A crop-survey contractor flies fields that lie far from mains power. Its crews now land every half hour to change batteries, and lose most of the day to it. The contractor's own workshop wants to build a long-endurance agricultural hexacopter for its crews, about 60 a year.

The aircraft carries three survey camera cores (multispectral, hyperspectral and thermal) that look ahead and 10 to 20 degrees down, each behind a 72 mm square filter window. It also carries a stabilised zoom camera. It takes off from the flat deck of a farm trailer, which is often parked on a slope, and it isn't folded between fields. Crews carry petrol for their other machines. They check every aircraft on a 48 V test supply before the season.

Work runs from spring to autumn in dust, sun and light rain, at 0 to 40 °C. If the main source of power fails, the aircraft must still come down under control. Two people lift it on and off the trailer. Processes and suppliers are open.

| Need | Target or limit |
|---|---|
| Build rate | 60 a year |
| Payload | 2 kg of cameras with their mounts |
| Take-off mass, everything aboard | under 25 kg (operating rules) |
| Mass without fuel, if any | 17.5 kg |
| Flight without a stop, payload aboard | at least 2 hours |
| Power drawn in hover, at 48 V | 2,450 W |
| Greatest thrust | at least 1.4 times the weight |
| Hover after the main source fails | at least 1 minute |
| Space on the deck, ready to fly | 2.7 m long, 2.4 m wide |
| Stands safely on a slope of | 10 degrees |
| Zoom camera, pan | at least 145 degrees each way |
| Zoom camera, tilt | straight down to 25 degrees up |
| Zoom camera, roll correction | at least 35 degrees each way |
| Electrical units | IP43 |
| Cost without cameras | €15,000 |

**Design reasoning**

**Two hours in the air decides the power source**

At 23.7 kg with a full tank, all leads and 0.2 kg allowed for the boards' cases, each of six rotors lifts 23.7 × 9.81 / 6 = 39 N. The 2,450 W allowed for hover, over two hours, is 4.9 kWh. Batteries at 0.2 kWh/kg would weigh 25 kg, the whole permitted mass. Petrol is already on the trailer, so I choose a 55 cc two-stroke with a 3 kW, 48 V generator on its crankshaft. At an assumed 0.65 kg/kWh, 3.4 kg of fuel gives 3.4 / (2.45 × 0.65) = 2.1 hours. The tank holds 4.8 litres, just enough for that; 3.9 kg would last 2.4 hours, but its weight would break the limit on hover power.

A 12-cell, 1.8 Ah battery shares the bus with the generator. It holds 80 Wh full, but the 48 V bus keeps it at 4.0 V a cell, about 80% charged: 0.8 × 80 × 60 / 2,450 = 1.6 minutes of hover if the engine stops. It also helps at full thrust, when drives and electronics want 116 A and the generator gives 62 A.

**Large, slow propellers**

The power limit sets the propeller. A 762 mm disc needs about 230 W of ideal power for 39 N. At 2,450 rpm and 1.4 N m the shaft takes 360 W, so six take 2.2 kW, and the electronics with controller and motor losses bring that to about 2,450 W. Propellers of 610 mm would need a quarter more, about the generator's full 3 kW.

The motors drive the propellers directly: 85 rpm/V, 1.75 N m rated and 2.5 N m peak. At 3,050 rpm thrust rises by (3,050 / 2,450)² = 1.55.

**An engine at the tail and a stretched hexagon**

The cameras need the nose, so the hot engine goes aft, behind a firewall. The tank stands as far forward as it can. I estimate the centre of mass at 103 mm aft of the origin when full and 142 mm when dry.

A regular hexagon of 800 mm radius would centre its lift on the origin, and the tail rotor would then carry about 26% more than its share at full weight. I keep the three forward rotors at 800 mm, with 38 mm between their tips. The rear side rotors go to 680 mm aft and the tail rotor to 880 mm. The rotors' centre is then (−800 − 2 × 400 + 2 × 680 + 880) / 6 = 107 mm aft.

The price is that the tail disc overlaps its neighbours in plan. Parting the discs would put the tail hub 1,221 mm aft and make the aircraft 2.78 m long, too long for the deck. Instead the tail rotor turns 116 mm below the other two. In their wash I expect it to take 1.6 N m in hover.

**Arms and frame: aluminium in place of carbon**

Carbon tubes and plates would be lighter. Three of the six arms are cranked to reach their rotors' heights, and cranked laminate needs moulds and hand work that the cost aim doesn't allow. I use 6061 tube, 30 × 1 mm. At full thrust the longest arm sees 60 N × 570 mm on a section modulus of 639 mm³, or 54 MPa, against a yield strength of about 240; fatigue at the clamps has still to be worked out. A 25 mm tube would see 79 MPa, but has only 57% of the stiffness.

Milled split clamps hold the spars between two 1.5 mm laser-cut plates, 38 mm apart. Webs of 1.2 mm sheet are tabbed and bonded between the plates and close them into a box. The spine webs have no tabs where the arms' chords join the spine, so the pull there runs through unbroken plate.

**Skins and brackets for 60 aircraft**

Injection moulds for skins this large wouldn't pay back at 60 a year. ASA sheet is vacuum formed over plugs, which asks for draft: 5 degrees on the dark lower skins and 3 on the white upper ones. Formers on five spars hold the two together.

Brackets, housings and feet are printed in PA12 powder, without tools. Sheet parts are laser-cut, deburred on every edge, as a raw one can cut the crew, and folded where needed. The fan cowl and motor cans are spun, and the tank is rotationally moulded. Only blades (720 a year) and spinners (360) earn injection moulds. The spinner's skirt is rounded to 1 mm, as a sharp inside corner there could start a crack.

**Standing on a sloping deck**

One pair of legs at the firewall, with feet 403 mm aft, would leave the centre of mass well ahead of them. A second pair reaches feet 33 mm ahead of the origin. The full aircraft's centre of mass is then 136 mm inside the front feet. With that centre no higher than the spars, 478 mm up, it tips at about 16 degrees. The front legs splay to 560 mm at the feet to let the camera swing. The rear legs end 4 mm short of their feet's axes; at 6 mm they would leave a thin sliver inside each foot.

**A camera that looks down and round**

Geared servos have backlash that shows in a zoomed picture, so all three gimbal joints are direct-drive motors with absolute encoders. The camera hangs 99 mm ahead of the pan axis. With 0.7 kg taken as the moving mass and a lean of 30 degrees, that asks 0.7 × 9.81 × 0.099 × 0.5 = 0.34 N m, and the pan motor is rated at 0.5. The roll axis is offset 30 mm to starboard to pass through the mass that it turns, so 0.2 N m there and at the tilt joint can hold it up to 0.2 / (0.7 × 9.81) = 29 mm off balance. The unit floats on four rubber dampers.

In each joint the lower bearing is pressed in after the shaft, so no pressing force passes through the balls. The rotor motors go together in the same order, as a shaft pressed through two seated bearings would load their balls.

**Fuel, heat and leads**

The feed hose leaves the tank above the fuel and passes a normally closed valve, so a broken hose can't siphon the tank once the engine stops. Leads pass the 2.5 mm firewall in a sealed membrane, and a shield covers the silencer. The rectifier's air duct through the firewall is open, though, and needs a fire shutter that isn't in the model yet. A fan on the crankshaft cools the cylinder.

Each arm has its own 25 A fuse; a drive takes 19 A at most. Power and throttle leads run inside the spars. The leads to the camera run through the gimbal's hollow shafts.

**Assembly and service**

Webs and clamps go between the plates first, then keel, valve and tank. Spars with their motors slide into their clamps, and dog-point screws hold each rotor upright and at its radius. The rear and front lower skins follow, then firewall, engine, legs and nose. Side skins come next, and the roof closes the body once the leads inside are plugged. Gimbal and balanced propellers finish the build.

The spark plug is reached through a plugged 30 mm hatch in the firewall. A key in the port panel isolates the battery.

**Check against the brief**

- **Build rate:** 60 a year suits these processes; no skin or bracket needs an injection mould.
- **Payload, 2 kg:** not shown; the cameras and mounts as drawn are in the mass below, but must be added up against the 2 kg. The three survey cameras look 13 degrees down.
- **Take-off mass:** met, at 20.1 + 3.4 = 23.5 kg with all leads, or 23.7 kg with 0.2 kg of cases for the boards.
- **Mass without fuel:** missed, at 19.8 kg, or about 20.1 kg with all leads and more with the boards' cases, against 17.5 kg. Aluminium accounts for only part of this, and I see no cheap cure. Can the contractor accept the excess?
- **Two hours:** 2.1 hours calculated on an assumed fuel use, which must be measured on the engine; to be tested.
- **Hover power:** 2,450 W calculated at 23.7 kg, with no margin; to be tested. With 3.9 kg of fuel it would be missed, at 2,450 × (24.2 / 23.7)^1.5 = 2,530 W, so the tank holds 3.4 kg. At 20.1 + 3.4 = 23.5 kg hover takes 2,450 × (23.5 / 23.7)^1.5 = 2,420 W, which leaves only 0.2 kg for the boards' cases; they must be weighed.
- **Thrust:** 1.55 times the weight calculated; to be tested. The tail motor then needs 1.6 × 1.55 = 2.48 N m of its 2.5 peak.
- **Hover on the battery:** 1.6 minutes calculated, before the voltage drop at 55 A; to be tested.
- **Deck space:** met, at 2,442 × 2,148 mm over the discs.
- **Slope:** about 16 degrees from the estimated centre of mass; to be tested. So is the nylon feet's grip on a wet deck, which must reach tan 10° = 0.18.
- **Zoom camera:** met, with pan ±165 degrees, tilt 90 down and 30 up, and roll ±40.
- **IP43:** missed by the varnished boards, as varnish is no enclosure and the body has open louvres. They need closed cases, at some cost in mass and cooling, and the gimbal board needs flat plugs, as a lid over its upright ones would touch the fuselage floor. The seals round the leads, the gimbal board's new layout and a way out for the power board's heat have still to be worked out; the cased units are to be tested.
- **Cost:** not costed. Aluminium tube, formed skins and printed brackets serve it, but a priced parts list is needed before release.
- **48 V test supply:** the bus suits it, but the model has no outside socket for it yet.
- **Lifting by two people:** 23.7 / 2 = 12 kg each.
- **Dust, sun and 0 to 40 °C:** not shown; ASA suits the sun, but cooling at 40 °C and dust in the engine and motors need tests.

Weak spots remain:

- The tail arm's first bending mode is estimated at 25 Hz, so the rotors pass through it on the way to 41 Hz in hover. How far it shakes there must be worked out, and the spar stiffened if need be.
- The lens hood is only 15 mm off the deck when the camera looks straight down, so the autopilot levels it for every landing, from 5 m up by the lidar.
- A tight shaft fit can stop the wave springs from setting the bearing preload, so each joint and each rotor motor is checked for drag on the bench before it's fitted.
- The power board's current sensing and thermal relief need another look. A hot joint or a wrong charging current could start a fire, so before flight the board must carry full current in its closed case at 40 °C, and its sensing must also read true at the much smaller charging current.

The model below has yet to get the duct's fire shutter, the test supply's socket, the boards' cases and the gimbal board's flat plugs. These, the other open points above, the power board's sensing, thermal relief and test, and the contractor's answer on the mass hold up its release.

design.py (build123d, millimetres) builds the pieces and their assembly, and ends with product, the parts list, where each made piece names the folder of its shop programs. Its other words: bodies: what moves as one, the first standing still; joins: how the copies of a body hold; joints: a tree, each at 0 in the pose drawn; cables: drawn only; order: each copy with the way it comes from, and how far; show: about six seconds of the product at work; yearly: how many are made in a year; spec: the ratings, loads, sizes and flows of such a product; drives: what moves each axis; tools: tool points with their payload. Part 1 of 6:

FILE: design.py
"""Long-endurance farm hexacopter: a petrol-electric survey aircraft with three nose cameras and a camera gimbal."""

import functools
import math
from bisect import bisect
from itertools import accumulate

from build123d import *


# The nose points to -y, port is +x.
ROTOR_RADIUS = 800  # the three forward rotors, evenly spaced round the origin
FORK_Y, REAR_REACH, TAIL_REACH = 370, 620, 510  # the three rear arms leave the spine at one point
ARM_HEADINGS = (90, 150, 210, 270, 330, 30)  # rotor to fuselage: front, port front, port rear, tail, starboard rear, starboard front
REAR_LIFT, TAIL_LIFT = 22, -94  # the tail rotor turns well under the discs of its two neighbours, and behind their arms
BLADE_ANGLES = (-64, -101, -34, -124, -88, -33)
SPAR_Z = 478
GAP, LID_T = 0.2, 1.5  # between covers; flat lids

# Arm skins; x runs from the rotor toward the fuselage, z from the spar's axis at the rotor
ARM_HALF, ARM_TOP, ARM_RIM, ARM_KEEL = (25.5, 0.032), (41, -0.018), (7, -0.105), (38, -0.095)  # on the rotor's axis, and slope; the rim parts white from dark, and the keel's first number is the x from which it falls from the pod's floor
SKIN_WALL, TUB_DRAFT, TUB_EDGE, NECK_BLEND, KEEL_BLEND = 1.2, 5, 18, 40, 300
SHELL_WALL, SHELL_DRAFT, SHELL_EDGE = 1.1, 3, 22
FLARE_ANGLE, FLARE_RADIUS, CORNER_RADIUS = 25, 880, 125  # the front arm widens into the fuselage
VALLEYS = (30, 120, 40, 30)  # radii in plan: ahead of the side arm and behind it, ahead of the rear arm and behind it
FRONT_SWEEP, SIDE_SWEEP = (384, 40, 140), (390, 35, 60)  # where a keel meets the fuselage: height, angle, radius
STERN_Z, STERN_FLAT, STERN_RISE = 424, 110, 505  # the stern's keel: its height, and how far out it starts and ends to rise
TAIL_KNEE, TAIL_RIM, RIM_BLEND = 190, (340, 68), 80  # from the knee the tail's rim rises to the level of the rear arms'
TAIL_KEEL = (520, 660, 80)  # where the tail's keel leaves the stern's, where it meets the pod's floor, and its radii
RIM_NOOK = 9  # inside corners of a trimmed rim
FORMER_X, FORMER_WIDTH, FORMER_WALL, FORMER_PLAY = (400, 516, 440), 12, 2.4, 0.1  # in the front, side and rear arms
FAIRING_NOSE = ((134, 50), (147, 12), (156, -2), (172, -12))
NECK_SCREW_X, NECK_SCREW_RISE, NECK_SCREW_SEAT, NECK_WALL = 100, 10, 26.8, 1.2
NECK_TIP = (136, 2.6)  # from where the neck cover's pointed ends are thicker, and their wall
FAIRING_SCREW_X, FAIRING_SCREW_Z, SHELL_HOLE = 178, 8, 4  # the holes are wide, so that the shell can outgrow the spars
POD_BOTTOM, POD_TOP, POD_RADIUS, POD_DRAIN, DRAIN_D = -24, 44, 65, (0, 20), 4.5
BAND_ENDS, REAR_POD_ENDS = (34, 46), (47, 43)  # the seam between a pod's wall and its neck cover: at the rim, and at the pod's top
BAND_TONGUE, BAND_LAP = (46, -13, 20), 4  # round the light: width, bottom, corners
LIGHT_Z, LIGHT_D, LIGHT_BORE, LIGHT_BOARD_D, LIGHT_DEPTH = 17, 39, 22, 19, 8
BUMPER_STEM, BUMPER_FOOT = 17, 9

# Spars and clamps
SPAR_D, SPAR_WALL, SPAR_FROM, SPAR_END = 30, 1, -30, 10  # the end stands so far past the last clamp
SPAR_PORT_X, SPAR_PORT_D, SPAR_PORT_BORE = 70, 16, 13  # passes an XT30 plug
LINER_BORE, LINER_LENGTH, DOG_D = 14, 12, 2.5
CLAMP_W, CLAMP_H, CLAMP_T, CLAMP_BOLT, CLAMP_SLIT, CLAMP_BORE = 46, 19, 8, 19, 1, 30.1
TIP_SHOULDER, TIP_BOSS = 11.5, 9
TIP_CLAMPS, ROOT_CLAMPS, REAR_CLAMPS, TAIL_CLAMPS = (-22, 22), (570, 640), (475, 545), (450, 650, 720)
CRANK_FROM, CRANK_RADIUS, REAR_CRANK, TAIL_CRANK = 195, 120, 10, 27  # the two bends that bring a rear spar to the frame's level: start, radius, angles

# Rotor motor: an outrunner of 36 slots and 42 poles inside a can that stands still
SEAT_T, MOTOR_PCD, POST_RADIUS, POST_LENGTH = 3, 40, 55, 90
ESC_X, ESC_SCREW_Y, ESC_HEIGHT = 38.5, 22, 36
CARRIER_LENGTH, CARRIER_FLANGE, STATOR_BORE, STATOR_D, STATOR_Z, STATOR_STACK = 70, 5, 22, 81, 52, 14
CARRIER_WAIST, CARRIER_HOLE, CARRIER_HOLE_PCD = ((11.6, 48), (10.4, 44.5), (10.4, 15.5), (11.6, 12)), 9, 35
RING_D, RING_BORE, BELL_HEIGHT, BELL_SPOKE = 87, 85, 7.5, 9
ROTOR_BEARING, BEARING_PRESS = (10, 19, 5, 12.9), 0.01  # 6800 C3: bore, outside, width, inner ring; the seats are M6
SHAFT_D, SHAFT_BORE, SHAFT_HEAD_D = 10, 6.5, 14
SHAFT_SHIM, JOINT_SHIM, PRELOAD_GAP = 1, 0.5, 1  # a shim under one inner ring and a wave spring on the other; neither reaches an outer ring
CAN_D, CAN_T, CAN_CORNER, CAN_HOLE, CAN_STEP = 132, 0.6, 5, 66, 15
CAN_SLOT_ROWS, CAN_SLOT_HEIGHT, CAN_SLOT_GROUPS, CAN_SLOT_ARC = (21, 27, 33, 39), 3, 6, (15, 45)
SLOT_CUTTER, SLOT_PATH_RADIUS = 25, 71  # slot ends follow the saw

# Propeller; z from the bell's top
PROP_RADIUS, BLADE_Z, BLADE_BOLT_X, BLADE_HOLE, CONING = 381, 41, 21, 4.1, 1  # 30 inches across
BLADE_TAB, BLADE_DRAFT = (10, 43, 26, 10), 2  # from, to, width, thickness
WING_RISE, RISE_RADII = 3, (69, 155)  # the wing stands above the tab's middle, so that its pull bends the root against the lift
BLADE_EDGE, SHANK_END = 0.9, 82  # the blunt edges' thickness; the radius at which the tab's square section has become an aerofoil
BLADE_ROWS = ((*BLADE_TAB[1:3], 0, BLADE_TAB[3]), (56, 28, 11, 10), (69, 38, 20, 9.6), (SHANK_END, 50, 24, 8.4), (97, 63, 23.5, 6.4), (112, 71, 22, 4.8), (155, 68, 17.5, 4),
              (210, 58, 13.5, 3.6), (265, 47, 11, 3.1), (315, 37, 9.3, 2.6), (352, 28, 8.4, 2.2), (372, 19, 8, 1.9), (PROP_RADIUS, 10, 8, 1.7))  # radius, chord, twist, thickness
LEADING_POCKET = ((12.5, 9.5), (55, 9.5), (75, 13), (95, 16.5), (114, 15))  # under the root: radius, and how far the pocket reaches from the middle
TRAILING_POCKET = ((12.5, 9.5), (49, 9.5), (66, 15.5), (85, 15.5), (114, 8))
BLADE_SKIN, BLADE_RIB, BLADE_LUG, POCKET_DRAFT = 3, 2.8, 13.2, 1  # the wall over the pockets, the rib between them, the width left round the bush
POCKET_CORNER, LUG_CORE_D, LUG_CORE = 1, 3, (13.8, 3)
BLADE_BUSH, BUSH_SEAT, HUB_SCREW_RADIUS, HUB_PLATE_T, SPINNER_POST = 8, 7.95, 26, 3, 16
HUB_FOOT_D, HUB_FOOT_T, HUB_SCALLOP, HUB_WAIST_D, HUB_FILLET, HUB_HEAD = 62, 4, (30, 17), 18, 3, (60, 26, 5.5)  # the head under the blades: length, width, thickness
CAGE_D, CAGE_BOTTOM = 78, 25
SPINNER_D, SPINNER_HEIGHT, SPINNER_WALL, SPINNER_SCREW_Y, SPINNER_SEAT = 66, 21, 1.4, 10, 19.5

# Fuselage
BODY_HALF, BODY_WALL, FLOOR_Z, BILGE, FLOOR_HALF = 133, 1.4, 270, 18, 116
FRONT_Y, CORNER_Y, FRONT_HALF = -262, -205, 120
CROWN_Z, CROWN_HALF, CROWN_Y, CROWN_SLOPES = 543, 32, (-60, 225), (135, 240, 190)  # the roof's flat top, and how far it falls away: aside, ahead, aft
CHEEK, CHEEK_CORNER, CHEEK_PROUD, CHEEK_LAP = ((20, 470), (20, 402), (350, 402), (371, 470)), 18, 2.2, 6  # the aft shell reaches down over each side panel
ROOF_SEAM, BOW_Y, BOW_RIB, BOW_FOOT, BOW_PLAY, BOW_SCREW = 60, (45, 70), 5, 428, 0.15, (52, 440)  # the white skin is formed in two, which meet on a bow
CORNER_SCREW, BROW_SIDE_SCREW = (-242, 458), (-220, 348)
PANEL_MARKS, PANEL_MARK, HATCH_LINE, ENGRAVED = ((-194, 372), (-195, 323)), 9, (38, 1), 0.4  # square seats for labels; the line over them; their depth
BROW_SEAM = ((-203, 440), (-203, 384), (-210, 335), (-216, 300), (-216, 260))
REAR_EDGE = ((376, 453.6, 0), (381, 428, 12), (400, 412, 6), (398, 395, 12), (320, 276, 6), (243, 276, 6), (232, 200, 0))  # with the corners' radii
SKIRT, SKIRT_BLEND = ((97, FLOOR_Z), (158, 224)), 30
LOUVRE_BANKS = ((270, 381, 122, 8), (83, 378, 112, 6))  # middle and height of the top slot, length, number
LOUVRE_PITCH, LOUVRE_RAKE, LOUVRE_HEIGHT = 11.2, 4.5, 5.4
RECESS, RECESS_DEPTH, RECESS_CORNER, RECESS_EDGE = ((-57, 377), (-141, 377), (-165, 299), (-81, 299)), 30, 12, 3
GRILLE_SLOT, GRILLE_RAKE, GRILLE_SLOTS = (312, 28, 7), 0.1, (415, 427, 439, 451)  # middle, the saw's travel, height
GRILLE_SAW, GRILLE_SAW_X = 40, 123  # the slots' ends follow the saw
PANEL_SCREWS = {"firewall": (357, 366), "keel": (158, 365), "leg aft": (284, 291), "leg fore": (228, 291), "brow": (-178, 372)}
SWITCH_AT, PROBE_AT = (-190, 340), (107, -28)
KEY_AT, KEY_BODY, KEY_SCREW_Y, CHARGE_AT = (42, 304), (21.4, 11), 16, (78, 304)  # the battery's isolating key (XT90) and charging socket, to port of the battery's bay
KEY_PITCH, KEY_BACK, KEY_TERMINAL, KEY_GRIP = 11, 8, 6, 28
GNSS_Y, MAST_HEIGHT, MAST_FOOT_PCD, MAST_HEAD_PCD = 204, 20, 24, 47
RADIO_POSTS, ROOF_WHIP_Y = (28, 14), 336

# Frame
PLATE_T, STRUT, CHORD, PLATE_CORNER = 1.5, 12, 6, 1.5
LOWER_PLATE_Z, UPPER_PLATE_Z = SPAR_Z - CLAMP_H - PLATE_T, SPAR_Z + CLAMP_H
WEB_T, WEB_PLAY, WEB_TAB, WEB_PITCH, WEB_HOLE = 1.2, 0.3, 18, 35, 26
SPINE_HOLE, SPINE_HOLES_Y, ACCESS_HOLE = 30, (-20, 44, 128, 195, 264, 308, 352, 400), 36
WEB_AT, KNEE = CLAMP_W / 2 + 0.7, (286, 522)  # from an arm's axis; where the knee webs leave the spine, and where along the rear arms they end
FLOOR_POST, KEEL_T, KEEL_HALF, KEEL_FRONT, KEEL_REAR, KEEL_SIDE, FLANGE, BEND = 5, 1.2, 98, -252, 96, 11, 17, 1.5
KEEL_Z = FLOOR_Z + LID_T + FLOOR_POST - KEEL_T
KEEL_SCREWS_X, FIREWALL_SCREWS_X, FLANGE_HOLE, PANEL_TAB_Z = (14, 33, 84), (44, 66), 9, (383, 393)
FLOOR_SCREWS = ((87, -203), (87, -110), (87, 80))
BROW_SCREWS, TRAY_SCREW = ((82, 300), (82, 370)), (60, 287)
FIREWALL_Y, FIREWALL_T, FIREWALL_HALF = 340, 2.5, 120
BRACE, BRACE_X, BRACE_ENDS, BRACE_EDGE = (12, 1.5), 104, ((112, 445), (326, 276)), 7  # a stock angle: legs and wall
TRAY_T, TRAY_HALF, TRAY_Z, TRAY_KNEE, TRAY_TOP = 0.8, 115.5, 217, 170, 273
TRAY_SLOTS, TRAY_SLOT_PITCH, TRAY_PLUG_AT, TRAY_PLUG_HOLE = 11, 20, (106, 20), 9
LIDAR_AT, BELLY_WHIP_AT, VENT_AT, VENT_HOLE = (-103, 312), (-90, 186), (18, 200), 8
POWER_BOARD_Y, POWER_BOARD, POWER_BOARD_T, POWER_BOARD_HOLE, BOARD_POST = 13, 140, 2, 55, 8
PLUG_PITCH, SWITCH_PLUG_X, SIGNAL_PLUG_ASIDE, AUTOPILOT_PLUG, BACKUP_PLUG, RADIO_PLUG = 30, 44, 11.5, (36, 8), (-54, 14), (-42, 4)
RADIO_Y, AUTOPILOT_Y, RECEIVER_Y, BOX_SCREW_X, BOX_EAR = -128, 195, 270, 36, 2
PAD_T = 5  # under the autopilot

# Tank and battery; the tank stands as far forward as it can, against the generator set's weight, between foam cushions on the front bulkhead and on a partition
FOAM_T, FOAM_WIDTH, FOAM_X, PAD_LENGTH, CUSHION_LENGTH, CUSHION_Z = 10, 20, 58, 170, 80, 352
TANK, TANK_CORNER, TANK_WALL, TANK_NECK, TANK_NECK_Y, TANK_BUNG = (184, 220, 132), 24, 2, 10, 30, 25
TANK_Y = KEEL_FRONT + KEEL_T + FOAM_T + TANK[1] / 2
TANK_STRAPS_Y, STRAP_WIDTH, STRAP_T = (-155, -61), 20, 1.2
PARTITION_Y = TANK_Y + TANK[1] / 2 + FOAM_T
PARTITION_T, PARTITION_SHOULDER, PARTITION_TOP_HALF, PARTITION_SCREW_X, HANGER_X, DRIVER_HOLE = 0.8, 400, 42, 84, 14, 7
BATTERY, BATTERY_Y = (140, 50, 45), 48
STOWAGE_Z = KEEL_Z + KEEL_T + FOAM_T

# Fuel lines
HOSE_D, SLEEVE_D, BARB_LENGTH, BUNG_BARBS_X, BUNG_BARB_AT = 4, 6, 10, (-8, 0, 8), (14, 5)  # a plain hose and one in its fire sleeve
HOSE_Z, HOSE_LANES = 440, (-12, 0, 12, 24)  # through both bulkheads, above the fuel: filler, feed, vent and the gauge's lead
VALVE_Y, VALVE_BODY, VALVE_EAR = 148, (18, 26), 2
HOSE_EYES_X, HOSE_EYE_Z, UNION_AT = (-100, -56), 275, (-56, 262)  # on the leg yoke, for filler and feed; the feed's union in the firewall
CLIP_X, CLIP_REACH, CLIP_DROP, CLIP_TAB, CLIPS_Y = -102, 11, 6, 2.4, (430, 500)  # under the cradle

# Legs
LEG_TOP, FOOT_AT, LEG_D, LEG_WALL, LEG_LENGTH = (133, 268, 262), (249, 403, 13), 20, 1, 302
FOOT_D, FOOT_LENGTH, FOOT_WALL = 26, 62, 4
YOKE_EAR_X, YOKE_EAR_Z, YOKE_FLOOR_SCREW_X = 76, (238, 260), 90
FORE_LEG_TOP, FORE_FOOT_AT, FORE_LEG_LENGTH = (28, 20, 428), (280, -33, 13), 482  # a second pair of legs, ahead of the centre of mass and clear of the camera's swing
HEAD_SCREW, HEAD_SOCKET, HEAD_WEB = (13, 22), 30, 10  # under the frame's spine
SADDLE, SADDLE_SCREW_Y, SADDLE_COLLAR, SADDLE_NOTCH = (76, -13, 21), 14, (172, 202), (0, 14, 285)  # its flange: inner end, front, back; its collar, along the leg; its notch in the side panel

CRANK_Y, CRANK_Z, ENGINE_X = 500, 344, -75
ISOLATOR_X, ISOLATOR_Z, ISOLATOR_LENGTH = 37, (303, 380), 15
ISOLATOR_D, ISOLATOR_SPIGOT, ISOLATOR_SLEEVE, REBOUND_LENGTH = 20, 9, 6, 7
CRADLE_T, CRADLE_Z, CRADLE_HALF, CRADLE_TAPER, ENGINE_FEET = 4, 282, 48, (436, 468, 34), (26, 24)
CRANKCASE_D, BARREL_BORE_D, ENGINE_PORT_X, EXHAUST_Y = 68, 56, -26, -74
FINS_Z, FIN_COUNT, FIN_T, FINS_AT, FIN_RADIUS, FINS_OVAL = (-46, 34), 10, 3.6, (-78, -78), 50, (-12, 60)  # the stack is fullest at that height, and rounds off over so much
HEAD_Y, BASE_Y, PLUG_REACH, PLUG_WELL = -112, -40, 134, 30
AIR_WINDOWS, AIR_WINDOW_RADII = ((58, 134), (146, 218)), (33, 61.5)  # in the generator's back plate, in degrees from aft over the top
SHROUD, SHROUD_T = ((-104, 38), (-55, 38), (-28, 61), (6, 67), (36, 56), (36, 17)), 0.8  # its inside, from over the fins round to the carburettor
SHROUD_SCREW_X, SHROUD_SCREW_Y, SHROUD_SCREW_Z = (22, 36), -78, 23  # on top and behind
SILENCER_X, SILENCER_D, SILENCER_Y, SHIELD_Z, SHIELD_T, SHIELD_SCREWS_Y = 13, 62, (-92, 38), 40, 0.8, (-66, 8)
COWL_X, COWL_D, COWL_COLLAR, COWL_FACE, COWL_HOLE, COWL_T, COWL_CORNER = -128, 158, 66, 74, 100, 0.8, 4
INLET_MOUTH, INLET_END, INLET_WALL, INLET_THROAT, INLET_SCREW_RADIUS = 104, 90, 1.5, 34, 58
FAN_X, FAN_PCD, FAN_BLADES, FAN_EYE, STARTER_D = 46, 36, 11, 36, 20
FAN_HUB_T, LIMITER_D, LIMITER_SEAT, LIMITER_FLANGE = 4, 7, 6.9, (11, 1)
PICKUP_RADIUS, PICKUP_ANGLE, PICKUP_REACH = 50.5, 30, 14  # its tip stands 1 mm from the rim of the generator's rotor
PLUG_HATCH = 30  # in the firewall, for a plug socket of up to 26 mm outside
GUARD_X, GUARD_RINGS, GUARD_BAR = 73, (6, 15, 24), 1.6  # deep in the inlet's mouth
TAIL_BLADE, TAIL_BLADE_SCREW = ((12, -60), (70, -60), (78, -176), (68, -179), (12, -138)), (45, 11)
SINK_X, SINK_Z, SINK_SIZE, SINK_LENGTH, SINK_BASE, SINK_WALL, SINK_WAYS, SINK_SCREW = 62, 345, 60, 65, 5, 1.5, 9, 25
SINK_FAN_T, SINK_TAP, BRIDGE_SCREW_X = 25, 7, 18
CONTROLLER, CONTROLLER_AT, CONTROLLER_SCREW = (60, 56, 28), (52, 413), 19
FILLER_AT = (-112, 250)
LEAD_WINDOW, LEAD_WINDOW_AT = (28, 80, 6), (-10, 356)  # in the firewall: width, height, corner
PHASE_PITCH, SIDE_LEADS_X, SIDE_LEADS_Z = 13, -18, (370, 380, 386)  # the holes of its seal: three phases, and beside them spark, throttle and pick-up

# Nose
NOSE_ROWS = ((0, 112, 259, 382), (32, 108, 259, 382), (64, 99, 259, 381), (96, 86, 260, 379), (128, 70, 263, 374), (160, 50, 270, 364))  # ahead of the brow, half width, bottom, top
NOSE_FULLNESS, NOSE_LEAN, NOSE_SIDE_SCREW = 5, 2, (-243, 292)
LOOM_SLOT, LOOMS_X, LOOM_EYE_Z = (40, 363, 380.5), (-35, -30, 30), 410  # in the brow: half width, bottom and top; the leads of compass, payload and video
MODULE, MODULE_DEPTH, MODULE_PITCH, MODULE_DIP, MODULE_WINDOW, MODULE_SCREW, MODULE_BEZEL = 92, 40, 120, 13, 72, 22, 9
RAIL_AT, RAIL_T, RAIL_SCREW_X = (-444, 320), 10, 36
RADAR_Y, RADAR_Z, RADAR_SCREW_X = -350, 381, 25
COMPUTER_Z, COMPUTER_SCREWS = 328, (40, 26)
NOSE_FAN, NOSE_FAN_AT, NOSE_FAN_SCREW = (40, 10), (-10, -287, 263), 16  # under the computer's fins
COMPASS, COMPASS_AT = (26, 26, 9), (0, -385, 268)  # 400 mm from the power board

# Gimbal
PAN_Y, TILT_Y, CAMERA_Z = -137, -236, 102
BOX_HALF, BOX_BOTTOM, DAMPER_AT, DAMPER_HEIGHT, DAMPER_BOSS = 50, 228, 39, 20, 10
GIMBAL_PLATE_Z, GIMBAL_PLATE_T, GIMBAL_BOARD, GIMBAL_BOARD_HOLE, PAN_SCREW_AT = 246, 2, 58, 24.5, (33, 12)
PAN_HALF, PAN_BOTTOM, PAN_LID_SCREW_Z, STEM_D, BARREL_D = 38, 196, 210, 40, 62
PAN_FACE_Z, ROLL_FACE_Y, TILT_FACE_X = 227, -138, -84  # the joints' mounting faces
ROLL_X, ROLL_STOP = -30, 45  # the roll axis runs through the centre of mass of drum and camera
PAN_STATOR, JOINT_STATOR = (50, 12), (41, 6)  # diameter and stack; the larger holds the camera's overhang when the aircraft leans
JOINT_PCD, OUTPUT_PCD, DECK_T, ENCODER_T = 35, 28, 3, 4
JOINT_BEARING = (12, 21, 5, 14.9)  # 6801
GIMBAL_FEED, VIDEO_OUT, VIDEO_IN, CAMERA_PLUG = (0, -23.5), (0, -12.5), (13.5, 22), (15, 12)  # on the gimbal's board
MOTOR_PLUGS, ENCODER_PLUGS = ((-23, 0), (23, 0), (-12.5, 22.5)), ((-15, 11), (5, 12), (-5.5, 12))  # pan, roll, tilt
LEAD_SLOT, CATCH_Z = (68, 14), 240  # in the gimbal's plate; the screws that catch it if a damper tears
DRUM_D, DRUM_FROM, DRUM_TO, DRUM_SCREW_RADIUS = 107, -155, -66, 28
CAMERA_D, CAMERA_EDGE, HOOD_D, HOOD_FRONT, LENS_D, LENS_FRONT, WINDOW_D = 132, 22, 118, -54, 100, -87, 66
LENS_SCREW_Y, CAMERA_SCREWS_Y, CAMERA_LID_D, CAMERA_LID_SCREW = -46, (-18, 18), 70, 39

# Holes for M3, M4, M5, for thread-forming screws of 2.9 and 4.2, and for M3 clinch nuts
FREE_3, FREE_4, FREE_5, PILOT_2_9, PILOT_4_2, CLINCH_HOLE = 3.4, 4.5, 5.5, 2.3, 3.4, 4.2

UP, DOWN, PORT, STARBOARD, AFT, AHEAD = (0, 0, 1), (0, 0, -1), (1, 0, 0), (-1, 0, 0), (0, 1, 0), (0, -1, 0)
SIDES = (1, -1)
CUT = Mode.SUBTRACT


# ---------------------------------------------------------------- Features

def block(x0, x1, y0, y1, z0, z1, r=0, along=Axis.Z, mode=Mode.ADD):
    """A box between those faces; r rounds its edges along one axis."""
    box = Solid.make_box(abs(x1 - x0), abs(y1 - y0), abs(z1 - z0), Plane((min(x0, x1), min(y0, y1), min(z0, z1))))
    add(box.fillet(r, box.edges().filter_by(along)) if r else box, mode=mode)


def bosses(d, length, starts, along=UP, mode=Mode.ADD):
    add([Solid.make_cylinder(d / 2, length, Plane(start, z_dir=along)) for start in starts], mode=mode)


def holes(d, depth, starts, along=UP):
    bosses(d, depth, starts, along, CUT)


def outline(points, r=0, plane=Plane.XY):
    """A polygon with its corners rounded."""
    with BuildSketch(plane) as sketch:
        Polygon(*points, align=None)
        if r:
            fillet(sketch.vertices(), r)
    return sketch.sketch


def prism(points, plane, depth, r=0, mode=Mode.ADD):
    extrude(outline(points, r, plane), depth, dir=plane.z_dir, mode=mode)


def turned(profile, plane=Plane.XY, mode=Mode.ADD):
    """Revolves (radius, height) points about the plane's normal."""
    revolve(outline(profile, plane=Plane(plane.origin, plane.x_dir, -plane.y_dir)), Axis(plane.origin, plane.z_dir), mode=mode)


def tube(outside, inside, z0, z1, mode=Mode.ADD):
    turned([(inside / 2, z0), (outside / 2, z0), (outside / 2, z1), (inside / 2, z1)], mode=mode)


def hexagon(across_flats, z0, z1):
    prism(circle(across_flats / math.sqrt(3), 6), Plane.XY.offset(z0), z1 - z0)


def circle(radius, count, start=0, *z):
    """Points evenly spaced round the origin."""
    return [(radius * math.cos(a), radius * math.sin(a), *z) for a in (math.radians(start + 360 * k / count) for k in range(count))]


def corners(x, y, *z):
    return [(i * x, j * y, *z) for i in SIDES for j in SIDES]


def both(points):
    """The points and their mirror images to starboard."""
    return [(side * p[0], *p[1:]) for p in points for side in SIDES]


def facing(point, way):
    """The place of a part whose z axis points that way."""
    return Plane(point, z_dir=way).location


def folded(path, t, radius, plane):
    """The section of a sheet: path is one face through its sharp corners, and the metal lies to its left."""
    points = [Vector(*p) for p in path]
    ways = [(b - a).normalized() for a, b in zip(points, points[1:])]
    lefts = [Vector(-w.Y, w.X) for w in ways]
    mitres = [lefts[0], *((a + b) / (1 + a.dot(b)) for a, b in zip(lefts, lefts[1:])), lefts[-1]]
    others = [p + m * t for p, m in zip(points, mitres)]
    with BuildSketch(plane) as sketch:
        Polygon(*[(p.X, p.Y) for p in points + others[::-1]], align=None)
        for k in range(1, len(points) - 1):
            outer, inner = (points[k], others[k]) if ways[k - 1].cross(ways[k]).Z > 0 else (others[k], points[k])
            fillet(sketch.vertices().sort_by_distance(inner)[0], radius)
            fillet(sketch.vertices().sort_by_distance(outer)[0], radius + t)
    return sketch.sketch


def truss(struts, width):
    """Round-ended struts between pairs of points."""
    with BuildSketch() as sketch:
        for a, b in struts:
            SlotCenterPoint(((a[0] + b[0]) / 2, (a[1] + b[1]) / 2), b, width)
    return sketch.sketch


def section(x, half, z0, z1):
    """A full oval across x, whose halves lean in from its middle."""
    edges, mid, n = [], (z0 + z1) / 2, NOSE_FULLNESS
    for high in (z1 - mid, z0 - mid):
        lean = slope(NOSE_LEAN) * abs(high)
        turns = [k * math.pi / 400 for k in range(401)]
        rise = [abs(math.sin(t)) ** (2 / n) if 0 < k < 400 else 0 for k, t in enumerate(turns)]
        fine = [Vector(x, (half - lean * r) * math.copysign(abs(math.cos(t)) ** (2 / n), math.cos(t)), mid + high * r) for t, r in zip(turns, rise)]
        run = [0, *accumulate((b - a).length for a, b in zip(fine, fine[1:]))]
        spots = [(bisect(run, s := run[-1] * k / 16) - 1, s) for k in range(1, 16)]
        points = [fine[0], *(fine[i] + (fine[i + 1] - fine[i]) * ((s - run[i]) / (run[i + 1] - run[i])) for i, s in spots), fine[-1]]
        ways = [Vector(0, -lean, way * high).normalized() * (run[-1] / 16) for way in (1, -1)]
        edges.append(Edge.make_spline(points, ways, parameters=list(range(17)), scale=False))
    return Wire(edges)


def slope(angle):
    return math.tan(math.radians(angle))


def rounded(points, plane=Plane.XY):
    """A polygon whose corners each have a radius of their own."""
    with BuildSketch() as sketch:
        Polygon(*[p[:2] for p in points], align=None)
        for x, y, r in points:
            if r:
                fillet(sketch.vertices().sort_by_distance((x, y, 0))[0], r)
    return plane * sketch.sketch


def shrunk(sketch, by):
    with BuildSketch(mode=Mode.PRIVATE) as smaller:
        add(sketch)
        if by:
            offset(amount=-by, kind=Kind.INTERSECTION)
    return smaller.sketch


def drafted(sketch, way, depth, draft):
    """A sketch drawn that way, narrowing by the draft."""
    face = sketch.face()
    return Solid.extrude_taper(face if face.normal_at().dot(Vector(way)) > 0 else -face, Vector(way) * depth, draft)


def meet(first, second):
    """Where two lines in plan cross; each is given by two points."""
    (a, b), (c, d) = ([Vector(*p) for p in line] for line in (first, second))
    point = a + (b - a) * ((c - a).cross(d - c).Z / (b - a).cross(d - c).Z)
    return point.X, point.Y


def ease(t):
    """Rises smoothly from 0 to 1."""
    t = min(1, max(0, t))
    return t * t * (3 - 2 * t)


def under(height, xs, ys, floor):
    """The solid between a floor and the smooth surface through a grid of heights."""
    return Solid.make_loft([Wire([Edge.make_spline([(x, y, height(x, y)) for x in xs], parameters=list(xs)),
                                  *Wire.make_polygon([(xs[-1], y, height(xs[-1], y)), (xs[-1], y, floor), (xs[0], y, floor), (xs[0], y, height(xs[0], y))], close=False).edges()]) for y in ys])


def corners_round(x, y):
    """A rectangle's corners, in turn."""
    return [(x, y), (-x, y), (-x, -y), (x, -y)]


def revolved(profile):
    with BuildPart() as part:
        turned(profile)
    return part.part


def steps(a, b, count):
    return [a + (b - a) * k / count for k in range(count + 1)]


# ---------------------------------------------------------------- Arm skins

REACHES = (ROTOR_RADIUS, ROTOR_RADIUS, REAR_REACH, TAIL_REACH, REAR_REACH, ROTOR_RADIUS)
LIFTS = (0, 0, REAR_LIFT, TAIL_LIFT, REAR_LIFT, 0)
ARMS = [Pos(0, FORK_Y * (lift != 0), SPAR_Z + lift) * Rot(0, 0, heading) * Pos(-reach, 0, 0) for reach, lift, heading in zip(REACHES, LIFTS, ARM_HEADINGS)]
TUB_LEVEL, SHELL_LEVEL = SPAR_Z + 80, CHEEK[1][1]  # the planes on which the plans of the dark and the white skins are drawn
SHELL_FOOT = SPAR_Z + TAIL_LIFT + POD_BOTTOM  # the white skin is formed down to here, past the tail's rim
FORMER_STATIONS = [(k, FORMER_X[min(k, 6 - k)]) for k in (0, 1, 2, 4, 5)]
STERN_Y = FIREWALL_Y + FIREWALL_T + 0.5
FROM_SIDE = Plane.XZ.offset(-ROTOR_RADIUS)


def along(line, x):
    return line[0] + line[1] * x


def on_plate(k, x, y):
    """A point of arm k, in plan."""
    point = (ARMS[k] * Pos(x, y)).position
    return point.X, point.Y


def rim_line(k):
    """The rim of arm k, seen from its side."""
    start = [(-200, ARM_RIM[0]), (0, ARM_RIM[0])]
    if k == 3:
        return [*start, (TAIL_KNEE, along(ARM_RIM, TAIL_KNEE)), TAIL_RIM, (REACHES[k] + 100, TAIL_RIM[1])]
    return [*start, (REACHES[k] + 100, along(ARM_RIM, REACHES[k] + 100))]


def rim_z(k, x):
    (x0, z0), (x1, z1) = next(run for run in zip(rim_line(k), rim_line(k)[1:]) if x <= run[1][0] or run[1] == rim_line(k)[-1])
    return z0 + (z1 - z0) * (x - x0) / (x1 - x0)


def setback(z, level):
    """How much wider than at the height z a skin is drawn on its level."""
    return (level - z) * slope(TUB_DRAFT if level == TUB_LEVEL else -SHELL_DRAFT)


def arm_edge(k, side, level, run=(0, TAIL_KNEE)):
    """One side of an arm on that level, as points in plan."""
    return [on_plate(k, x, side * (along(ARM_HALF, x) + setback(SPAR_Z + LIFTS[k] + rim_z(k, x), level))) for x in run]


def flare(level):
    """The line along which the front arm widens into the brow."""
    runs = (0, 180)
    rims = [SPAR_Z + rim_z(0, FRONT_Y + ROTOR_RADIUS - run) for run in runs]
    return [(FRONT_HALF - run * slope(FLARE_ANGLE) + setback(z, level) / math.cos(math.radians(FLARE_ANGLE)), FRONT_Y - run) for run, z in zip(runs, rims)]


def upright(x):
    return [(x, 0), (x, 1)]


def rim_corners(level, half):
    """The port half of the skins' outline, arm by arm from the front, round a fuselage of that half width."""
    def valley(k, first, second, radius):
        return *meet(first, second), radius - setback(SPAR_Z + LIFTS[k] + rim_z(k, REACHES[k] - 170), level)

    def tip(k, side):
        return *arm_edge(k, side, level)[0], 0
    side, (knee, *tail) = upright(half), arm_edge(3, 1, level, (TAIL_KNEE, TAIL_RIM[0], TAIL_REACH))
    return [[tip(0, -1), valley(0, arm_edge(0, -1, level), flare(level), FLARE_RADIUS)],
            [valley(1, side, arm_edge(1, 1, level), VALLEYS[0]), tip(1, 1), tip(1, -1), valley(1, arm_edge(1, -1, level), side, VALLEYS[1])],
            [valley(2, side, arm_edge(2, 1, level), VALLEYS[2]), tip(2, 1), tip(2, -1), valley(2, arm_edge(2, -1, level), tail, VALLEYS[3])],
            [(*tail[0], FLARE_RADIUS), (*knee, FLARE_RADIUS), tip(3, 1)]]


def symmetric(points):
    """The port half of an outline, and on round its starboard half."""
    return [*points, *((-p[0], *p[1:]) for p in points[::-1])]


def with_pods(points, arms):
    """An outline of arms on the tubs' level, with a pod blended into each tip."""
    with BuildSketch() as plan:
        add(rounded(points))
        for k in arms:
            with Locations(on_plate(k, 0, 0)):
                Circle(POD_RADIUS + setback(SPAR_Z + LIFTS[k] + POD_TOP, TUB_LEVEL))
        for k in arms:
            fillet(plan.vertices().filter_by(lambda v: math.dist((v.X, v.Y), on_plate(k, POD_RADIUS, 0)) < POD_RADIUS), NECK_BLEND)
    return plan.sketch


def over_keel(points, place, wall):
    """All that lies over a keel's line, which is drawn from the side."""
    (x0, *_), *_, (x1, *_) = points
    side = shrunk(rounded([*points, (x1, 700, 0), (x0, 700, 0)]), wall)
    return place * Solid.extrude((Plane.XZ.offset(-1000) * side).face(), (0, -2000, 0))


KEEL_LINE = [(-200, POD_BOTTOM, 0), (ARM_KEEL[0], POD_BOTTOM, KEEL_BLEND / 2)]
STERN_SLOPE = (SPAR_Z + REAR_LIFT + POD_BOTTOM - STERN_Z) / (STERN_RISE - STERN_FLAT)


def keel_z(x):
    return POD_BOTTOM + ARM_KEEL[1] * (x - ARM_KEEL[0])


def tub_body(plan, room, wall):
    """A tub's outside, or the room inside a wall: its plan drawn down to the keel, and rounded there."""
    with BuildPart() as body:
        add(drafted(Pos(0, 0, TUB_LEVEL) * shrunk(plan, wall), DOWN, TUB_LEVEL - 330, TUB_DRAFT))
        add(room, mode=Mode.INTERSECT)
        top = body.faces().sort_by(Axis.Z)[-1]
        walls = body.faces().filter_by(lambda face: face != top and face.bounding_box(optimal=False).max.Z > TUB_LEVEL - 1)
        keel = (body.faces() - walls - [top]).edges()
        fillet(walls.edges().filter_by(lambda edge: edge in keel), TUB_EDGE - wall)
    return body.solid()


@functools.cache
def front_tub(wall=0):
    (height, angle, radius), root, end = FRONT_SWEEP, FRONT_Y + ROTOR_RADIUS, FRONT_Y + 130
    sweep = [(root + run, height - SPAR_Z - run * slope(angle)) for run in (0, 25)]
    keel = [*KEEL_LINE, (*meet([(x, keel_z(x)) for x in (0, root)], sweep), radius), (*sweep[1], 40), (root + 200, sweep[1][1], 0)]
    points = [*rim_corners(TUB_LEVEL, BODY_HALF)[0], (*meet(flare(TUB_LEVEL), [(0, end), (1, end)]), 50)]
    return tub_body(with_pods(symmetric(points), [0]), over_keel(keel, ARMS[0], wall), wall)


@functools.cache
def side_tub(wall=0):
    """To port."""
    (height, angle, radius), half = SIDE_SWEEP, BODY_HALF - 1 + setback(SPAR_Z + rim_z(1, 640), TUB_LEVEL)
    points = [(20, -300, 50), (half, -300, 50), *rim_corners(TUB_LEVEL, half)[1], (half, 160, 50), (20, 160, 50)]
    ramp = [(0, height - 20, 0), (BODY_HALF - 20 / slope(angle), height - 20, 40), (BODY_HALF + 200, height + 200 * slope(angle), 0)]
    with BuildPart() as room:
        add([over_keel([*KEEL_LINE, (1200, keel_z(1200), 0)], ARMS[1], wall), over_keel(ramp, Pos(), wall)])
        block(10, 800, -500, 200, 300, 600, mode=Mode.INTERSECT)
        fillet(room.edges().sort_by_distance((BODY_HALF + 15, -150, height + 10))[0], radius + wall)
    return tub_body(with_pods(points, [1]), room.part, wall)


@functools.cache
def stern_tub(wall=0):
    half, high = BODY_HALF - 2 + setback(SPAR_Z + REAR_LIFT + rim_z(2, 510), TUB_LEVEL), SPAR_Z + REAR_LIFT + POD_BOTTOM
    *_, rear, tail = rim_corners(TUB_LEVEL, half)
    keel = symmetric([(STERN_FLAT, STERN_Z, KEEL_BLEND), (STERN_RISE, high, KEEL_BLEND / 2), (800, high, 0)])
    (start, end, radius), low = TAIL_KEEL, SPAR_Z + TAIL_LIFT + POD_BOTTOM
    with BuildPart() as room:
        add(over_keel([(FORK_Y, STERN_Z, 0), (start, STERN_Z, radius), (end, low, radius), (1000, low, 0)], Rot(0, 0, 90), wall))
        block(-POD_RADIUS - 20, POD_RADIUS + 20, FORK_Y, 1000, low - 10, 600, mode=Mode.INTERSECT)
        add(over_keel(keel[3:] + keel[:3], Pos(), wall))
    return tub_body(with_pods(symmetric([(half, STERN_Y - 60, 40), *rear, *tail]), [2, 3, 4]), room.part, wall)


def over_rim(k, lift=0):
    """All that lies over the rim of arm k, in the arm's own frame."""
    start, axis, *knees, end = ((x, z + lift, 0) for x, z in rim_line(k))
    with BuildPart() as region:
        extrude(rounded([start, axis, *((x, z, RIM_BLEND) for x, z, _ in knees), end, (end[0], 200, 0), (start[0], 200, 0)], FROM_SIDE), 2 * ROTOR_RADIUS, dir=AHEAD)
    return region.part


def sector(k):
    """The part of the plan that belongs to arm k, as a tall prism in its frame."""
    wide = {1: (30, 60), 2: (60, 30), 4: (30, 60), 5: (60, 30)}.get(k, (31, 31))
    run = REACHES[k] + 150
    with BuildPart() as region:
        prism([(REACHES[k] + 5 * (k % 3 == 0), 0), (-150, run * slope(wide[0])), (-150, -run * slope(wide[1]))], Plane.XY.offset(-150), 330)
    return region.part


def band_region(grow, shield=False):
    """What the white band takes of a pod's wall; the rear pods have only its middle, a shield round the light."""
    (low, high), (width, bottom, corner) = BAND_ENDS, BAND_TONGUE
    rake = (high - low) / (POD_TOP - rim_z(0, low))
    with BuildPart() as region:
        with BuildSketch(Plane.YZ.offset(-100)):
            with Locations((0, bottom + 80)):
                RectangleRounded(width + 2 * grow, 160 + 2 * grow, corner + grow)
        extrude(amount=70)
        if not shield:
            points = [(-100, ARM_RIM[0]), (0, ARM_RIM[0]), (low, rim_z(0, low)), (high + 40 * rake, POD_TOP + 40), (-100, POD_TOP + 40)]
            extrude(Plane.XZ * shrunk(outline(points), -grow), 100, both=True)
    return region.part


def behind_seam(k, ends, shift):
    """All that lies over the rim of arm k, on the fuselage's side of the seam in its pod's wall; in a rear pod the two meet in a round."""
    low, high = (x + shift for x in ends)
    rake = (high - low) / (POD_TOP - rim_z(0, low))
    with BuildPart() as region:
        prism([(low - 10 * rake, rim_z(0, low) - 10), (high + 150 * rake, POD_TOP + 150), (1000, POD_TOP + 150), (1000, -150), (low - 10 * rake, -150)], FROM_SIDE, 2 * ROTOR_RADIUS)
        add(over_rim(k, shift), mode=Mode.INTERSECT)
        if ends == REAR_POD_ENDS:
            fillet(region.edges().sort_by_distance((low, 0, rim_z(0, low)))[0], RIM_NOOK - shift)
    return region.part

def keel_seat(k, x):
    """The plane of an arm's keel, in the arm's frame."""
    if not LIFTS[k]:
        return Plane((x, 0, keel_z(x)), z_dir=(ARM_KEEL[1], 0, -1))
    aside, y = on_plate(k, x, 0)
    return Plane(ARMS[k].inverse() * facing((aside, y, STERN_Z + STERN_SLOPE * (abs(aside) - STERN_FLAT)), (math.copysign(STERN_SLOPE, aside), 0, -1)))


def tub_holes(k):
    """Seats and sizes in arm k: the bumper's screw, the pod's drain, the former's screw, and in a forward arm the drain at the root."""
    seats = [(Plane((x, y, POD_BOTTOM), z_dir=DOWN), d) for x, y, d in ((TIP_CLAMPS[0], 0, FREE_4), (*POD_DRAIN, DRAIN_D))]
    seats += [(keel_seat(k, x), SHELL_HOLE) for arm, x in FORMER_STATIONS if arm == k]
    if k < 2:
        seats.append((keel_seat(k, FORMER_X[k] + 25), DRAIN_D))
    return [(Plane(ARMS[k] * seat.location), d) for seat, d in seats]


def pierce(seats):
    add([Solid.make_cylinder(d / 2, 4, seat.offset(-3)) for seat, d in seats], mode=CUT)


def forward_arm(k, body, root):
    """Pod and beam in one dark skin, up to the plane on which it meets the fuselage."""
    with BuildPart() as tub:
        add(body())
        add([body(SKIN_WALL), ARMS[k] * over_rim(k, -GAP / 2), ARMS[k] * band_region(GAP / 2)], mode=CUT)
        split(bisect_by=root)
        pierce(tub_holes(k))
    return tub.part


def make_front_arm():
    return forward_arm(0, front_tub, Plane((0, FRONT_Y - GAP, 0), z_dir=AHEAD))


@functools.cache
def make_port_arm():
    return forward_arm(1, side_tub, Plane((BODY_HALF + GAP, 0, 0), z_dir=PORT))


def make_starboard_arm():
    with BuildPart() as tub:
        add(mirror(make_port_arm(), Plane.YZ, mode=Mode.PRIVATE))
    return tub.part


STERN_HOLES = [hole for k in (2, 3, 4) for hole in tub_holes(k)]


def make_stern():
    """The two rear arms and the tail arm with their pods, in one dark skin that roofs the generator set."""
    with BuildPart() as tub:
        add(stern_tub())
        add(stern_tub(SKIN_WALL), mode=CUT)
        split(bisect_by=Plane((0, STERN_Y, 0), z_dir=AFT))
        for k in (2, 3, 4):
            with BuildPart(mode=Mode.PRIVATE) as spare:
                add(behind_seam(k, REAR_POD_ENDS, -GAP / 2))
                add(band_region(GAP / 2, True))
                block(-100, 100, -100, 100, POD_TOP, 200)
                add(sector(k), mode=Mode.INTERSECT)
            add(ARMS[k] * spare.part, mode=CUT)
        pierce(STERN_HOLES)
    return tub.part


def bowl(wall=0):
    """The round part of a pod, or the room inside a wall, which runs past the pod's top."""
    top, floor = POD_TOP + (wall > 0), POD_BOTTOM + wall
    rim, low = (POD_RADIUS - wall - (POD_TOP - z) * slope(TUB_DRAFT) for z in (top, floor))
    with BuildPart() as body:
        revolve(rounded([(0, floor, 0), (low, floor, TUB_EDGE - wall), (rim, top, 0), (0, top, 0)], Plane.XZ), Axis.Z)
    return body.part


def fairing_side(side):
    """The plane of an arm's white side, at its screw."""
    def point(x, z):
        return Vector(x, side * (along(ARM_HALF, x) - (z - rim_z(0, x)) * slope(SHELL_DRAFT)), z)
    at = point(FAIRING_SCREW_X, FAIRING_SCREW_Z)
    return Plane(at, z_dir=(point(at.X, at.Z + 1) - at).cross(point(at.X + 1, at.Z) - at) * side)


def neck_seat(side):
    way = Vector(0, side * math.cos(math.radians(NECK_SCREW_RISE)), math.sin(math.radians(NECK_SCREW_RISE)))
    return Plane(Vector(NECK_SCREW_X, 0, 0) + way * NECK_SCREW_SEAT, z_dir=way)


def ahead_of_fairing(shift=0):
    """All that lies on the rotor's side of the white shell's curved end."""
    top, knee, through, end = ((x + shift, z) for x, z in FAIRING_NOSE)
    with BuildPart() as region:
        with BuildSketch(Plane.XZ):
            with BuildLine():
                Polyline(end, (end[0], -150), (-100, -150), (-100, 100), (top[0], 100), top, knee)
                ThreePointArc(knee, through, end)
            make_face()
        extrude(amount=100, both=True)
    return region.part


def neck(wall=0):
    """The top of an arm, from where it sweeps out of the pod; or the room under it."""
    low, end = -15, FAIRING_NOSE[-1][0] + 10
    halves = [(x, along(ARM_HALF, x) + (rim_z(0, x) - low) * slope(SHELL_DRAFT)) for x in (0, end + bool(wall))]
    with BuildSketch() as plan:
        Polygon(*halves[::-1], *[(x, -y) for x, y in halves], align=None)
        Circle(POD_RADIUS - 4)
        fillet(plan.vertices().filter_by(lambda v: 0 < v.X < POD_RADIUS), NECK_BLEND + 5)
    with BuildPart() as body:
        add(drafted(Pos(0, 0, low) * shrunk(plan.sketch, wall), UP, 70, SHELL_DRAFT))
        split(bisect_by=Plane((0, 0, ARM_TOP[0] - wall), z_dir=(ARM_TOP[1], 0, -1)))
        fillet(body.faces().sort_by(Axis.Z)[-1].edges().filter_by(lambda e: e.center().X < end - 9), SHELL_EDGE - wall)
    return body.part


def neck_cover(ends):
    """Closes the top of the arm between pod and white shell, and carries the shell's side screws."""
    with BuildPart() as cover:
        add([bowl(), neck()])
        add([bowl(NECK_WALL), split(neck(NECK_WALL), Plane.YZ.offset(NECK_TIP[0]), Keep.BOTTOM, mode=Mode.PRIVATE), neck(NECK_TIP[1])], mode=CUT)
        for region in (behind_seam(0, ends, GAP / 2), ahead_of_fairing(-0.4)):
            add(region, mode=Mode.INTERSECT)
        with BuildPart(mode=Mode.PRIVATE) as sleeve:
            bosses(SPAR_D + 3, FAIRING_SCREW_X - NECK_SCREW_X + 14, [(NECK_SCREW_X - 8, 0, 0)], PORT)
            block(0, 300, -30, 30, -30, 0, mode=CUT)
            holes(22, FAIRING_SCREW_X - NECK_SCREW_X - 24, [(NECK_SCREW_X + 12, 0, 16)], PORT)
        add(sleeve.part)
        for side in SIDES:
            seat, inside = neck_seat(side), fairing_side(side).offset(-SHELL_WALL - 0.1)
            bosses(9, 14, [seat.offset(0.9).origin], -seat.z_dir)
            holes(6.2, 4, [seat.origin], seat.z_dir)
            holes(FREE_3, 16, [seat.origin], -seat.z_dir)
            bosses(7.5, 19, [inside.origin], -inside.z_dir)
            holes(PILOT_2_9, 11, [inside.origin], -inside.z_dir)
        holes(SPAR_D + 0.1, 150, [(NECK_SCREW_X - 20, 0, 0)], PORT)
    return cover.part


def make_neck_cover():
    return neck_cover(BAND_ENDS)


def make_rear_neck_cover():
    return neck_cover(REAR_POD_ENDS)


LIGHT = Plane((-POD_RADIUS + (POD_TOP - LIGHT_Z) * slope(TUB_DRAFT), 0, LIGHT_Z), x_dir=AFT, z_dir=(-1, 0, -slope(TUB_DRAFT)))
LAP_DEPTH = SKIN_WALL + 1  # the inner face of a band's lap, and the floor of the light's seat


def light_disc(d, depth=30):
    with BuildPart() as disc:
        bosses(d, depth, [LIGHT.offset(1).origin], -LIGHT.z_dir)
    return disc.part


def band(shield):
    """The white cover in a pod's wall, with the seat of the position light; it lies flush, and its lap is bonded behind the dark skin."""
    with BuildPart() as lap:
        add(bowl(SKIN_WALL + 0.1))
        add(band_region(BAND_LAP, shield), mode=Mode.INTERSECT)
        block(-100, BAND_ENDS[0] - 2, -100, 100, POD_BOTTOM, POD_TOP if shield else ARM_RIM[0] + BAND_LAP, mode=Mode.INTERSECT)
        add(bowl(SKIN_WALL + 0.1) & light_disc(LIGHT_D + 5))
        add(bowl(LAP_DEPTH), mode=CUT)
    with BuildPart() as cover:
        add(bowl())
        add(bowl(SKIN_WALL + 0.2), mode=CUT)
        add(band_region(-GAP / 2, shield), mode=Mode.INTERSECT)
        add(lap.part)
        add(light_disc(LIGHT_D + 2 * GAP) - bowl(SKIN_WALL), mode=CUT)
        add(light_disc(LIGHT_BORE), mode=CUT)
    return cover.part


def make_pod_band():
    return band(False)


def make_light_shield():
    return band(True)


def make_light_cap():
    """A lens that lies flush in the pod's curve, with a spigot for the lamp's board."""
    inner = LIGHT_BOARD_D / 2 + 0.1
    with BuildPart() as cap:
        add(light_disc(LIGHT_D))
        add(bowl(SKIN_WALL - 0.05), mode=CUT)
        turned([(8, 1), (8, 2 - LIGHT_DEPTH), (inner, 2 - LIGHT_DEPTH), (inner, -LIGHT_DEPTH), (LIGHT_BORE / 2 - 0.1, -LIGHT_DEPTH), (LIGHT_BORE / 2 - 0.1, 1)], LIGHT)
        add(bowl(), mode=Mode.INTERSECT)
    return cap.part


def make_light_board():
    with BuildPart() as board:
        bosses(LIGHT_BOARD_D, 1.6, [(0, 0, 0)])
    return board.part


BUMPER_STEM_PROFILE = [(FREE_4 / 2, 0), (15, 0), (15, -2), (9, -3.5), (6, -5), (6, -BUMPER_STEM), (FREE_4 / 2, -BUMPER_STEM)]
BUMPER_FOOT_PROFILE = [(FREE_4 / 2, 0), (13, 0), (14, -1), (14, 1 - BUMPER_FOOT), (13, -BUMPER_FOOT), (4, -BUMPER_FOOT), (4, -4.5), (FREE_4 / 2, -4.5)]


def make_bumper_stem():
    return revolved(BUMPER_STEM_PROFILE)


def make_bumper_foot():
    return revolved(BUMPER_FOOT_PROFILE)


# ---------------------------------------------------------------- Spars, clamps and motor seats

CLAMPS = (ROOT_CLAMPS, ROOT_CLAMPS, REAR_CLAMPS, TAIL_CLAMPS, REAR_CLAMPS, ROOT_CLAMPS)


def spar_end(k):
    return CLAMPS[k][-1] + SPAR_END, 0, -LIFTS[k]


def dog_holes(k):
    """Mouth and way."""
    return ((TIP_CLAMPS[1], 0, -SPAR_D / 2), UP), ((CLAMPS[k][-1], 0, SPAR_D / 2 - LIFTS[k]), DOWN)


def crank_corners(k):
    """Where the straight runs of a cranked spar would meet."""
    angle = TAIL_CRANK if k == 3 else REAR_CRANK
    first = CRANK_FROM + CRANK_RADIUS * slope(angle / 2)
    return (first, 0, 0), (first + abs(LIFTS[k]) / slope(angle), 0, -LIFTS[k])


def spar(k):
    """The dog of a set screw stands in a reamed hole at each end: these set the rotor upright and at its radius."""
    with BuildPart() as part:
        with BuildLine() as path:
            if LIFTS[k]:
                FilletPolyline((SPAR_FROM, 0, 0), *crank_corners(k), spar_end(k), radius=CRANK_RADIUS)
            else:
                Line((SPAR_FROM, 0, 0), spar_end(k))
        with BuildSketch(Plane.YZ.offset(SPAR_FROM)):
            Circle(SPAR_D / 2)
            Circle(SPAR_D / 2 - SPAR_WALL, mode=CUT)
        sweep(path=path.wire())
        holes(SPAR_PORT_D, SPAR_D, [(SPAR_PORT_X, 0, 0)])
        for side in SIDES:
            holes(PILOT_2_9, SPAR_D, [(NECK_SCREW_X, 0, 0)], neck_seat(side).z_dir)
        for mouth, way in dog_holes(k):
            holes(DOG_D, 2 * SPAR_WALL, [mouth], way)
    return part.part


def make_spar():
    return spar(0)


def make_rear_spar():
    return spar(2)


def make_tail_spar():
    return spar(3)


def make_spar_liner():
    """Bonded in the spar, it takes the points of the neck cover's screws and keeps the leads off them."""
    r, mouth, half = SPAR_D / 2 - SPAR_WALL - 0.1, LINER_BORE / 2, LINER_LENGTH / 2
    with BuildPart() as liner:
        turned([(r - 1.3, -half), (r - 0.3, -half), (r, 0.3 - half), (r, half - 0.3), (r - 0.3, half), (r - 1.3, half), (mouth, 2.5), (mouth, -2.5)], Plane.YZ.offset(NECK_SCREW_X))
        for side in SIDES:
            holes(PILOT_2_9, r - mouth + 1, [neck_seat(side).offset(r - NECK_SCREW_SEAT).origin], -neck_seat(side).z_dir)
    return liner.part


def grommet(hole, bore, wall, flange):
    """A rubber bush that is pushed into a hole down to its flange."""
    r = hole / 2 + 0.1
    return revolved([(bore / 2, -wall - 1.5), (r - 0.6, -wall - 1.5), (r, -wall - 0.5), (r, 0), (flange / 2, 0), (flange / 2, 1.2), (bore / 2, 1.2)])


TIP_DEPTH = -POD_BOTTOM - SKIN_WALL
CLAMP_HOLES = both([(CLAMP_BOLT, CLAMP_H, 0)])


def root_outline():
    with BuildSketch() as sketch:
        RectangleRounded(CLAMP_W, 2 * CLAMP_H, 0.8)
    return sketch.sketch


def tip_outline():
    side = [(CLAMP_W / 2, CLAMP_H), (CLAMP_W / 2, -TIP_SHOULDER), (CLAMP_BOLT - 4, -TIP_SHOULDER), (TIP_BOSS, -TIP_DEPTH)]
    with BuildSketch() as sketch:
        Polygon(*side[::-1], *[(-x, y) for x, y in side], align=None)
        fillet([v for v in sketch.vertices() if abs(v.X) == CLAMP_BOLT - 4], 2.2)
    return sketch.sketch


def slit_clamp(shape):
    """A collar for the spar, whose axis is z; its two bolts run along y, and one of them draws the slit shut."""
    with BuildPart() as clamp:
        extrude(shape, CLAMP_T / 2, both=True)
        holes(CLAMP_BORE, CLAMP_T, [(0, 0, -CLAMP_T / 2)])
        chamfer(clamp.edges().filter_by(GeomType.CIRCLE).filter_by(lambda e: e.radius == CLAMP_BORE / 2), 0.3)
        block(0, CLAMP_W, -CLAMP_SLIT / 2, CLAMP_SLIT / 2, -CLAMP_T, CLAMP_T, mode=CUT)
        holes(FREE_3, 2 * CLAMP_H, CLAMP_HOLES, AHEAD)
    return clamp.part


def make_root_clamp():
    """Its M4 hole takes the spar's set screw."""
    with BuildPart() as clamp:
        add(slit_clamp(root_outline()))
        holes(4, CLAMP_H, [(0, 0, 0)], AFT)
    return clamp.part


def make_tip_clamp():
    """Its M4 hole takes the bumper's screw or the spar's set screw."""
    with BuildPart() as clamp:
        add(slit_clamp(tip_outline()))
        holes(4, TIP_DEPTH, [(0, 0, 0)], AHEAD)
    return clamp.part


POSTS = circle(POST_RADIUS, 4, 45)
MOTOR_SCREWS = circle(MOTOR_PCD / 2, 4, 45)
SEAT_BOLTS = corners(TIP_CLAMPS[1], CLAMP_BOLT)
ESC_SCREWS = [(ESC_X, side * ESC_SCREW_Y) for side in SIDES]


def make_motor_seat():
    with BuildPart() as seat:
        with BuildSketch():
            RectangleRounded(2 * TIP_CLAMPS[1] + 12, 2 * CLAMP_BOLT + 12, 5)
            add(truss([((0, 0), post) for post in POSTS] + [((0, y), (x, y)) for x, y in ESC_SCREWS], 9))
            Circle(12, mode=CUT)
        extrude(amount=SEAT_T)
        holes(FREE_4, SEAT_T, MOTOR_SCREWS)
        holes(CLINCH_HOLE, SEAT_T, SEAT_BOLTS)
        holes(FREE_3, SEAT_T, ESC_SCREWS)
        holes(3, SEAT_T, POSTS)
    return seat.part


# ---------------------------------------------------------------- Rotor motor

SEAT_R = (ROTOR_BEARING[1] - BEARING_PRESS) / 2
CARRIER = [(SEAT_R + 0.3, 0), (23.5, 0), (24, 0.5), (24, CARRIER_FLANGE), (11.6, CARRIER_FLANGE), (11.6, STATOR_Z), (STATOR_BORE / 2 - 0.02, STATOR_Z),
           (STATOR_BORE / 2 - 0.02, CARRIER_LENGTH - 0.4), (STATOR_BORE / 2 - 0.42, CARRIER_LENGTH), (SEAT_R + 0.3, CARRIER_LENGTH), (SEAT_R, CARRIER_LENGTH - 0.3),
           (SEAT_R, CARRIER_LENGTH - ROTOR_BEARING[2]), (8.75, CARRIER_LENGTH - ROTOR_BEARING[2]), (8.75, ROTOR_BEARING[2]), (SEAT_R, ROTOR_BEARING[2]), (SEAT_R, 0.3)]
BELL = [(SHAFT_D / 2, PRELOAD_GAP), (6.5, PRELOAD_GAP), (6.5, 2.5), (RING_BORE / 2 - 0.42, 2.5), (RING_BORE / 2 - 0.02, 2.9), (RING_BORE / 2 - 0.02, 4.5), (RING_D / 2, 4.5),
        (RING_D / 2, BELL_HEIGHT - 0.4), (RING_D / 2 - 0.4, BELL_HEIGHT), (SHAFT_D / 2 + 0.3, BELL_HEIGHT), (SHAFT_D / 2, BELL_HEIGHT - 0.3)]
SHAFT_TOP = CARRIER_LENGTH + BELL_HEIGHT
CLIP_GROOVE, SHAFT_TIP = (8, -SHAFT_SHIM - 1.05, -SHAFT_SHIM), -4  # DIN 6799 size 8
